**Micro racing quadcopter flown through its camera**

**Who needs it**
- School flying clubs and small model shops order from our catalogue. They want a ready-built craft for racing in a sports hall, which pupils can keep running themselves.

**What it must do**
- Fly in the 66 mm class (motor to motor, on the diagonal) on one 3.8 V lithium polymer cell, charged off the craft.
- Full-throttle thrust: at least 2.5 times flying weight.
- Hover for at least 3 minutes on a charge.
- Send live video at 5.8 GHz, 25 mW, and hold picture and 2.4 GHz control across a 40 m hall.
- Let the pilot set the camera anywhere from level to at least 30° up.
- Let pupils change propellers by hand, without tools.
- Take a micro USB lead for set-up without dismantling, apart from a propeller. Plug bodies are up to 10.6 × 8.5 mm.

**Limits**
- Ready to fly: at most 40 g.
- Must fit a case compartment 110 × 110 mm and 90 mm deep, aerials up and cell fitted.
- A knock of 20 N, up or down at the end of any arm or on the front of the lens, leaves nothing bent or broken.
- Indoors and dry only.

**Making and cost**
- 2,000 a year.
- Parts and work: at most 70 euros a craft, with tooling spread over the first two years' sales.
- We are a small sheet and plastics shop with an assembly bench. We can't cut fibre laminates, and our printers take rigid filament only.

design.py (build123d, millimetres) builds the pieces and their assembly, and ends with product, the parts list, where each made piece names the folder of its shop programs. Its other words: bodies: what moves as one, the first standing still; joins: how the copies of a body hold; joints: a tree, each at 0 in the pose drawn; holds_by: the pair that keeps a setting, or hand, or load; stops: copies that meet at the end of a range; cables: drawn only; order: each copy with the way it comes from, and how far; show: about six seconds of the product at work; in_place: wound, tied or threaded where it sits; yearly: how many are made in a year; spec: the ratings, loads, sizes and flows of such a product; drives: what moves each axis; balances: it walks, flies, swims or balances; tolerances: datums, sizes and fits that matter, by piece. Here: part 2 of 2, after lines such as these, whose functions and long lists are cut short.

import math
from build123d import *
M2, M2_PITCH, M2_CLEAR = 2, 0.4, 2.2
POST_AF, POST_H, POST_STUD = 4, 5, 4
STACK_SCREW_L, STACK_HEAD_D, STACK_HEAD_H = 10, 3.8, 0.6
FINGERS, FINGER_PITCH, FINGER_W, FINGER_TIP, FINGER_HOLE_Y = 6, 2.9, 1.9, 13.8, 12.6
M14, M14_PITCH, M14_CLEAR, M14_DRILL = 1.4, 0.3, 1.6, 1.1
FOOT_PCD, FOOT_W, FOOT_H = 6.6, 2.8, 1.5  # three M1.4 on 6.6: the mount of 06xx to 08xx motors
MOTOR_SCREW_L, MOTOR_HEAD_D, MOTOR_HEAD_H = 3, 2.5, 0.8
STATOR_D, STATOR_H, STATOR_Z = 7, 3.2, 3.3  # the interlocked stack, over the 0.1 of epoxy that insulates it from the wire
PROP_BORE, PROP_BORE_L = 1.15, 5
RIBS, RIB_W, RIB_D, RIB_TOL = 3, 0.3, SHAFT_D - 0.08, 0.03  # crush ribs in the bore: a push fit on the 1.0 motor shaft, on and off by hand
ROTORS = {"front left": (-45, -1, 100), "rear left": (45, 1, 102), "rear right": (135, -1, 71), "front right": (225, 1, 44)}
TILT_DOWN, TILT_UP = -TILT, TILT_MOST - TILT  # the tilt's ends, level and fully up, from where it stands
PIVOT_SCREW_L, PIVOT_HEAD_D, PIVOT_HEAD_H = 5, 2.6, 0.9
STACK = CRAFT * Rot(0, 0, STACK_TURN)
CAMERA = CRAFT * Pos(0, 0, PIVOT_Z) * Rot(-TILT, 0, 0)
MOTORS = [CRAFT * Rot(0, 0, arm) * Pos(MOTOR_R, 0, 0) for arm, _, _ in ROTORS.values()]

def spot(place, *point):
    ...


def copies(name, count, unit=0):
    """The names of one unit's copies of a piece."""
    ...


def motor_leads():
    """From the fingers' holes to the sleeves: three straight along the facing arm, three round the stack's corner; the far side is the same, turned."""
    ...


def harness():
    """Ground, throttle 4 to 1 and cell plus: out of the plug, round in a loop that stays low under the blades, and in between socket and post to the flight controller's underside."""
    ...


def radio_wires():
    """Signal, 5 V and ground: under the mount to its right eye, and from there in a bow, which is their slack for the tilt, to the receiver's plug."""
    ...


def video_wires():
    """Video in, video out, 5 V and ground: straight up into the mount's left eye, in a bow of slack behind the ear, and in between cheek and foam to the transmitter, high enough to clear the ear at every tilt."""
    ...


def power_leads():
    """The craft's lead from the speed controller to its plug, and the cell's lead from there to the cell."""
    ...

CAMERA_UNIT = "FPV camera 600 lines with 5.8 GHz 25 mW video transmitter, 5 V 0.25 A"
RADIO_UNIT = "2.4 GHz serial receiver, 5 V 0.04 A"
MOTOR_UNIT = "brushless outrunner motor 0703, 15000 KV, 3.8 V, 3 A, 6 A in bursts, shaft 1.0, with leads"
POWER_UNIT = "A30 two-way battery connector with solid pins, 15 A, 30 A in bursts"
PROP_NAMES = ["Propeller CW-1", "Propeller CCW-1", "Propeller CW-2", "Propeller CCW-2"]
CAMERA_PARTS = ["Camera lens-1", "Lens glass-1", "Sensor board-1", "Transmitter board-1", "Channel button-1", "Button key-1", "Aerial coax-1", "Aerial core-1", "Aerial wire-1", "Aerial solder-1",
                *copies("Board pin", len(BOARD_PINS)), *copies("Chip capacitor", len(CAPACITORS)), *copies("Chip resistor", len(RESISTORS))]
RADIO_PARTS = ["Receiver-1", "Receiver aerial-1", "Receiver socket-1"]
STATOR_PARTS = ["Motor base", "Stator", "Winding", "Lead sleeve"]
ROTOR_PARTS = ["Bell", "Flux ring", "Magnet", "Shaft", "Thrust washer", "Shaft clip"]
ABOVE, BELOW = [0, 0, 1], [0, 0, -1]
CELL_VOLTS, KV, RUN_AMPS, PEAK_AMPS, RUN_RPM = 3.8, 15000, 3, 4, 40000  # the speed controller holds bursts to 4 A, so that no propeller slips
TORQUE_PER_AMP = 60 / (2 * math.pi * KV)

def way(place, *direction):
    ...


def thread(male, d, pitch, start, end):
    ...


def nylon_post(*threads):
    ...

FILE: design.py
product = {
    "name": "Micro FPV racing quadcopter, 66 mm",
    "yearly": 2000,
    "pieces": {
        "Frame": {"folder": "frame", "material": "aluminium 7075-T6", "finish": "#241d20 anodised aluminium"},
        "Motor base": {"bought": MOTOR_UNIT, "material": "aluminium", "finish": "#f0304c anodised aluminium", "grams": 0.17,
                       "threads": [thread(False, M14, M14_PITCH, spot(p, 0, 0, 0), spot(p, 0, 0, FOOT_H)) for p in PolarLocations(FOOT_PCD / 2, 3)]},
        "Bush": {"bought": MOTOR_UNIT, "material": "sintered bronze", "finish": "bronze", "grams": 0.03},
        "Stator": {"bought": MOTOR_UNIT, "material": "silicon steel, epoxy coated", "finish": "green paint", "grams": 0.42},
        "Winding": {"bought": MOTOR_UNIT, "material": "copper", "finish": "copper", "grams": 0.3},
        "Lead sleeve": {"bought": MOTOR_UNIT, "material": "rubber", "finish": "black rubber", "grams": 0.02},
        "Bell": {"bought": MOTOR_UNIT, "material": "aluminium", "finish": "#ff3c5a anodised aluminium", "grams": 0.29},
        "Flux ring": {"bought": MOTOR_UNIT, "material": "steel", "finish": "nickel", "grams": 0.39},
        "Magnet": {"bought": MOTOR_UNIT, "material": "neodymium", "finish": "nickel", "grams": 0.29},
        "Shaft": {"bought": MOTOR_UNIT, "material": "hardened stainless steel", "finish": "steel", "grams": 0.09},
        "Thrust washer": {"bought": MOTOR_UNIT, "material": "brass", "finish": "brass", "grams": 0.007},
        "Shaft clip": {"bought": MOTOR_UNIT, "material": "spring steel", "finish": "blackened steel", "grams": 0.003},
        "Motor screw": {"bought": "cross-head micro screw M1.4 x 3 with locking patch", "material": "steel", "finish": "zinc steel", "grams": 0.05, "threads": [thread(True, M14, M14_PITCH, (0, 0, 0), (0, 0, -MOTOR_SCREW_L))]},
        # Nylon fills blades this thin, where the shop's polycarbonate needs 1 mm
        "Propeller CW": {"folder": "propeller_cw", "material": "PA6", "finish": "#ff3c2c plastic"},
        "Propeller CCW": {"folder": "propeller_ccw", "material": "PA6", "finish": "#ff3c2c plastic"},
        "Stack screw": {"bought": f"wafer-head cross screw M2 x {STACK_SCREW_L}", "material": "steel", "finish": "blackened steel", "grams": 0.24, "threads": [thread(True, M2, M2_PITCH, (0, 0, 0), (0, 0, -STACK_SCREW_L))]},
        "Spacer": {"bought": "round spacer M2 x 4.5, bore 2.2, outside 4, nylon", "material": "PA6", "finish": "#ff9440 plastic", "grams": 0.045},
        "Post": nylon_post(thread(True, M2, M2_PITCH, (0, 0, POST_H), (0, 0, POST_H + POST_STUD))),
        "Top post": nylon_post(),  # its stud is threaded too, but takes no nut: the thread is the barb that the soft mount grips
        "Speed controller": {"folder": "speed_controller", "material": "FR4", "finish": "black plastic"},
        "Solder joint": {"bought": "lead-free solder SAC305", "material": "tin", "finish": "tin", "grams": 0.012},
        "Harness socket": {"bought": "JST SH side-entry socket SM06B-SRSS-TB", "material": "PA6", "finish": "#f1e9cc plastic", "grams": 0.1},
        "Harness plug": {"bought": "JST SH plug SHR-06V-S-B", "material": "PA6", "finish": "white plastic", "grams": 0.06},
        "Flight controller": {"folder": "flight_controller", "material": "FR4", "finish": "black plastic"},
        # the shop's printer takes no TPU, so they are moulded in it
        "Camera mount": {"folder": "camera_mount", "material": "TPU", "finish": "#e61c2e plastic"},
        "Camera cradle": {"folder": "camera_cradle", "material": "TPU", "finish": "#e61c2e plastic"},
        "Pivot screw": {"bought": "pan-head thread-forming screw 1.4 x 5", "material": "steel", "finish": "nickel", "grams": 0.07, "threads": [thread(True, M14, -0.45, (0, 0, 0), (0, 0, -PIVOT_SCREW_L))]},
        "Camera lens": {"bought": CAMERA_UNIT, "material": "ABS", "finish": "black plastic", "grams": 1.1},
        "Lens glass": {"bought": CAMERA_UNIT, "material": "glass", "finish": "#39405e plastic", "grams": 0.03},
        "Sensor board": {"bought": CAMERA_UNIT, "material": "FR4", "finish": "#2e2022 plastic", "grams": 0.55},
        "Transmitter board": {"bought": CAMERA_UNIT, "material": "FR4", "finish": "#2e2022 plastic", "grams": 0.95},
        "Board pin": {"bought": CAMERA_UNIT, "material": "brass", "finish": "tin", "grams": 0.01},
        "Chip capacitor": {"bought": CAMERA_UNIT, "material": "ceramic", "finish": "#b39468 plastic", "grams": 0.01},
        "Chip resistor": {"bought": CAMERA_UNIT, "material": "ceramic", "finish": "tin", "grams": 0.001},
        "Channel button": {"bought": CAMERA_UNIT, "material": "PA6", "finish": "#e8e0c8 plastic", "grams": 0.03},
        "Button key": {"bought": CAMERA_UNIT, "material": "PA6", "finish": "#45484a plastic", "grams": 0.002},
        "Aerial coax": {"bought": CAMERA_UNIT, "material": "copper", "finish": "#cf9f84 plastic", "grams": 0.2},
        "Aerial core": {"bought": CAMERA_UNIT, "material": "PTFE", "finish": "clear", "grams": 0.03},
        "Aerial wire": {"bought": CAMERA_UNIT, "material": "copper", "finish": "tin", "grams": 0.007},
        "Aerial solder": {"bought": CAMERA_UNIT, "material": "tin", "finish": "tin", "grams": 0.08},
        "Foam tape": {"folder": "foam_tape", "material": "foam", "finish": "#3c383a foam"},
        "Receiver": {"bought": RADIO_UNIT, "material": "FR4", "finish": "#55585c plastic", "grams": 1.0},
        "Receiver aerial": {"bought": RADIO_UNIT, "material": "copper wire, rubber", "finish": "#3a3d40 rubber", "grams": 0.12},
        "Receiver socket": {"bought": RADIO_UNIT, "material": "PA6", "finish": "white plastic", "grams": 0.06},
        "Receiver plug": {"bought": "JST SH plug SHR-03V-S-B", "material": "PA6", "finish": "white plastic", "grams": 0.03},
        "Cell pad": {"folder": "cell_pad", "material": "foam", "finish": "black foam"},
        "Landing tray": {"folder": "landing_tray", "material": "aluminium 5052-H32", "finish": "#241d20 anodised aluminium"},
        "Cell": {"bought": "high-rate lithium polymer flight cell 651825, 3.8 V 250 mAh, 15 A, 30 A in bursts", "material": "foil pouch, lithium polymer", "finish": "black plastic", "grams": 6.5},
        "Cell band": {"bought": "round rubber band 20 x 1.5, 70 Shore A", "material": "rubber", "finish": "black rubber", "grams": 0.14},
        # The two halves are pulled apart by hand, and are the craft's only switch; they stand here as one mated unit
        "Battery plug": {"bought": POWER_UNIT, "material": "PA6", "finish": "white plastic", "grams": 0.2},
        "Cell plug": {"bought": POWER_UNIT, "material": "PA6", "finish": "white plastic", "grams": 0.12},
    },
    "bodies": {
        "frame": ["Frame-1"],
        **{f"{name} rotor": [*(f"{part}-{k + 1}" for part in ROTOR_PARTS), PROP_NAMES[k]] for k, name in enumerate(ROTORS)},
        "camera": ["Camera cradle-1", *copies("Pivot screw", 2), *CAMERA_PARTS, "Foam tape-1", *RADIO_PARTS, "Receiver plug-1"],
    },
    "joins": [
        *[[prop, shaft, "press"] for prop, shaft in zip(PROP_NAMES, copies("Shaft", len(ROTORS)))],
        *[[joint, "Speed controller-1", "solder"] for joint in copies("Solder joint", 2 * FINGERS)],
        ["Harness socket-1", "Speed controller-1", "solder"],
        ["Harness plug-1", "Harness socket-1", "press"], ["Receiver plug-1", "Receiver socket-1", "press"],  # friction locks, which a finger pulls apart
        *[["Camera mount-1", post, "clamp"] for post in copies("Top post", 4)],  # pushed on by hand: its holes stretch over the studs and close on them
        *[[part, "Camera cradle-1", "snap"] for part in ("Camera lens-1", *copies("Board pin", 2))],
        ["Foam tape-1", "Transmitter board-1", "glue"], ["Receiver-1", "Foam tape-1", "glue"],
        ["Cell pad-1", "Frame-1", "glue"],
        ["Cell band-1", "Frame-1", "tie"], ["Cell band-1", "Landing tray-1", "tie"],  # a closed band, stretched over the hooks and the tray, with no knot; the tray shuts the cell in under the foam
    ],
    "joints": [
        *[{"name": name, "type": "hinge", "on": "frame", "moves": f"{name} rotor", "at": spot(motor, 0, 0, STATOR_Z), "axis": ABOVE} for name, motor in zip(ROTORS, MOTORS)],
        {"name": "camera tilt", "type": "hinge", "on": "frame", "moves": "camera", "at": spot(CAMERA, 0, 0, 0), "axis": [-1, 0, 0], "range": [TILT_DOWN, TILT_UP], "holds_by": ["Camera mount-1", "Camera cradle-1"]},
    ],
    # Both ends of the tilt: the cradle's gates meet the mount's lugs
    "stops": [{"joint": "camera tilt", "at": end, "between": ["Camera cradle-1", "Camera mount-1"]} for end in (TILT_DOWN, TILT_UP)],
    # Each motor's figures hold at a steady 3.8 V; with all four at full throttle the cell sags, and they turn about 30,000 rpm
    "drives": [{"joint": name, "by": [f"Winding-{k + 1}", f"Bell-{k + 1}"], "rated": RUN_AMPS * TORQUE_PER_AMP, "peak": PEAK_AMPS * TORQUE_PER_AMP, "speed": RUN_RPM * 6, "brake": False} for k, name in enumerate(ROTORS)],
    "balances": True,
    # Rails: the cell gives 3.8 V through the A30 plug and its 22 AWG lead to J1 of the speed controller, whose planes feed the four bridges.
    #   Hover takes about 3 A, all four motors running 12.7 A with the flight controller, and all four speeding up 16.7 A; cell and plug bear 15 A, and 30 A in bursts.
    #   As on all such craft, no fuse or cut-out lies in the motors' path, since it would drop the craft; before the cell runs too low, the flight controller eases the throttle until the craft sinks.
    #   Behind the 1.5 A fuse F1, two 28 AWG wires of the harness take 3.8 V 0.7 A on to the flight controller. There U4 steps up to 5 V 0.5 A, and U5 makes 3.3 V 0.15 A of that.
    # Motors: each has a controller (U1 to U4) and three half bridges on the speed controller, 3 A running and at most 4 A, by its setting, while it speeds up, and three leads from J3 to J6.
    #   The rotor's place is read from the idle phase's back-EMF, and the bridges brake it. Four wires of the harness carry the throttles.
    # Sensors: the gyro U2 and the cell's voltage divider sit on the flight controller.
    # Camera and transmitter: 5 V 0.25 A, video out and in through the display chip U3, four wires from J3. Receiver: 5 V 0.04 A and its serial line, three wires from J2.
    # Stop: disarming, or one second without radio, shuts all bridges; pulling the plug cuts everything. The cell is charged off the craft; USB, plugged in with the propellers off, feeds only the 5 V rail, through a diode; the TVS array U6 guards its data lines.
    "cables": [*motor_leads(), *harness(), *radio_wires(), *video_wires(), *power_leads()],
    "order": [
        {"group": "speed controller", "steps": [{"put": ["Speed controller-1"]}, {"put": ["Harness socket-1"], "from": ABOVE, "travel": 5}]},
        {"group": "camera", "steps": [
            {"put": ["Camera cradle-1"]}, {"put": CAMERA_PARTS, "from": way(CAMERA, 0, 0, 1), "travel": 12},
            {"put": ["Foam tape-1"], "from": way(CAMERA, 0, 1, 0), "travel": 8}, {"put": RADIO_PARTS, "from": way(CAMERA, 0, 1, 0), "travel": 8}]},
        {"put": ["Frame-1"]},
        *[{"put": [*(f"{part}-{k + 1}" for part in STATOR_PARTS + ROTOR_PARTS), *copies("Bush", 2, k)], "from": ABOVE, "travel": 10} for k in range(len(ROTORS))],
        {"put": copies("Motor screw", 12), "from": BELOW, "travel": 6},
        {"put": copies("Stack screw", 4), "from": BELOW, "travel": 14},
        {"put": copies("Spacer", 4), "from": ABOVE, "travel": 12},
        {"put": ["@speed controller"], "from": ABOVE, "travel": 14},
        {"put": copies("Solder joint", 2 * FINGERS), "from": ABOVE, "travel": 5},
        {"put": copies("Post", 4), "from": ABOVE, "travel": 10},
        {"put": ["Flight controller-1"], "from": ABOVE, "travel": 10},
        {"put": copies("Top post", 4), "from": ABOVE, "travel": 10},
        {"put": ["Harness plug-1"], "from": way(STACK, -1, 0, 0), "travel": 6},
        {"put": ["Camera mount-1"], "from": ABOVE, "travel": 10},
        {"put": ["@camera"], "from": ABOVE, "travel": 20},
        {"put": ["Pivot screw-1"], "from": [1, 0, 0], "travel": 6},
        {"put": ["Pivot screw-2"], "from": [-1, 0, 0], "travel": 6},
        {"put": ["Receiver plug-1"], "from": [-1, 0, 0], "travel": 6},
        *[{"put": [prop], "path": [[0, 0, 6], way(motor, 40, 0, 0)]} for prop, motor in zip(PROP_NAMES, MOTORS)],
        {"put": ["Cell pad-1"], "from": BELOW, "travel": 5},
        {"put": ["Cell-1"], "from": BELOW, "travel": 10},
        {"put": ["Landing tray-1"], "from": BELOW, "travel": 12},
        {"put": ["Cell band-1"], "in_place": "tied"},  # stretched into place
        {"put": ["Battery plug-1", "Cell plug-1"], "from": [0, 1, 0], "travel": 10},
    ],
    "show": [
        {"move": {"camera tilt": TILT_DOWN}, "seconds": 0.8},
        {"move": {"camera tilt": TILT_UP}, "seconds": 1.2},
        {"move": {name: hand * 360 for name, (_, hand, _) in ROTORS.items()}, "seconds": 1.2},
        {"move": {name: hand * 3240 for name, (_, hand, _) in ROTORS.items()}, "seconds": 3, "steady": True},
    ],
    # The circle inside each propeller's ribs is gauged with go and no-go pins
    "tolerances": {name: {"features": [{"at": [0, 0, PROP_BORE_L / 2], "d": RIB_D, "size": [-RIB_TOL, RIB_TOL]}]} for name in ("Propeller CW", "Propeller CCW")},
    "spec": {"grams": 35, "volts": CELL_VOLTS},
}
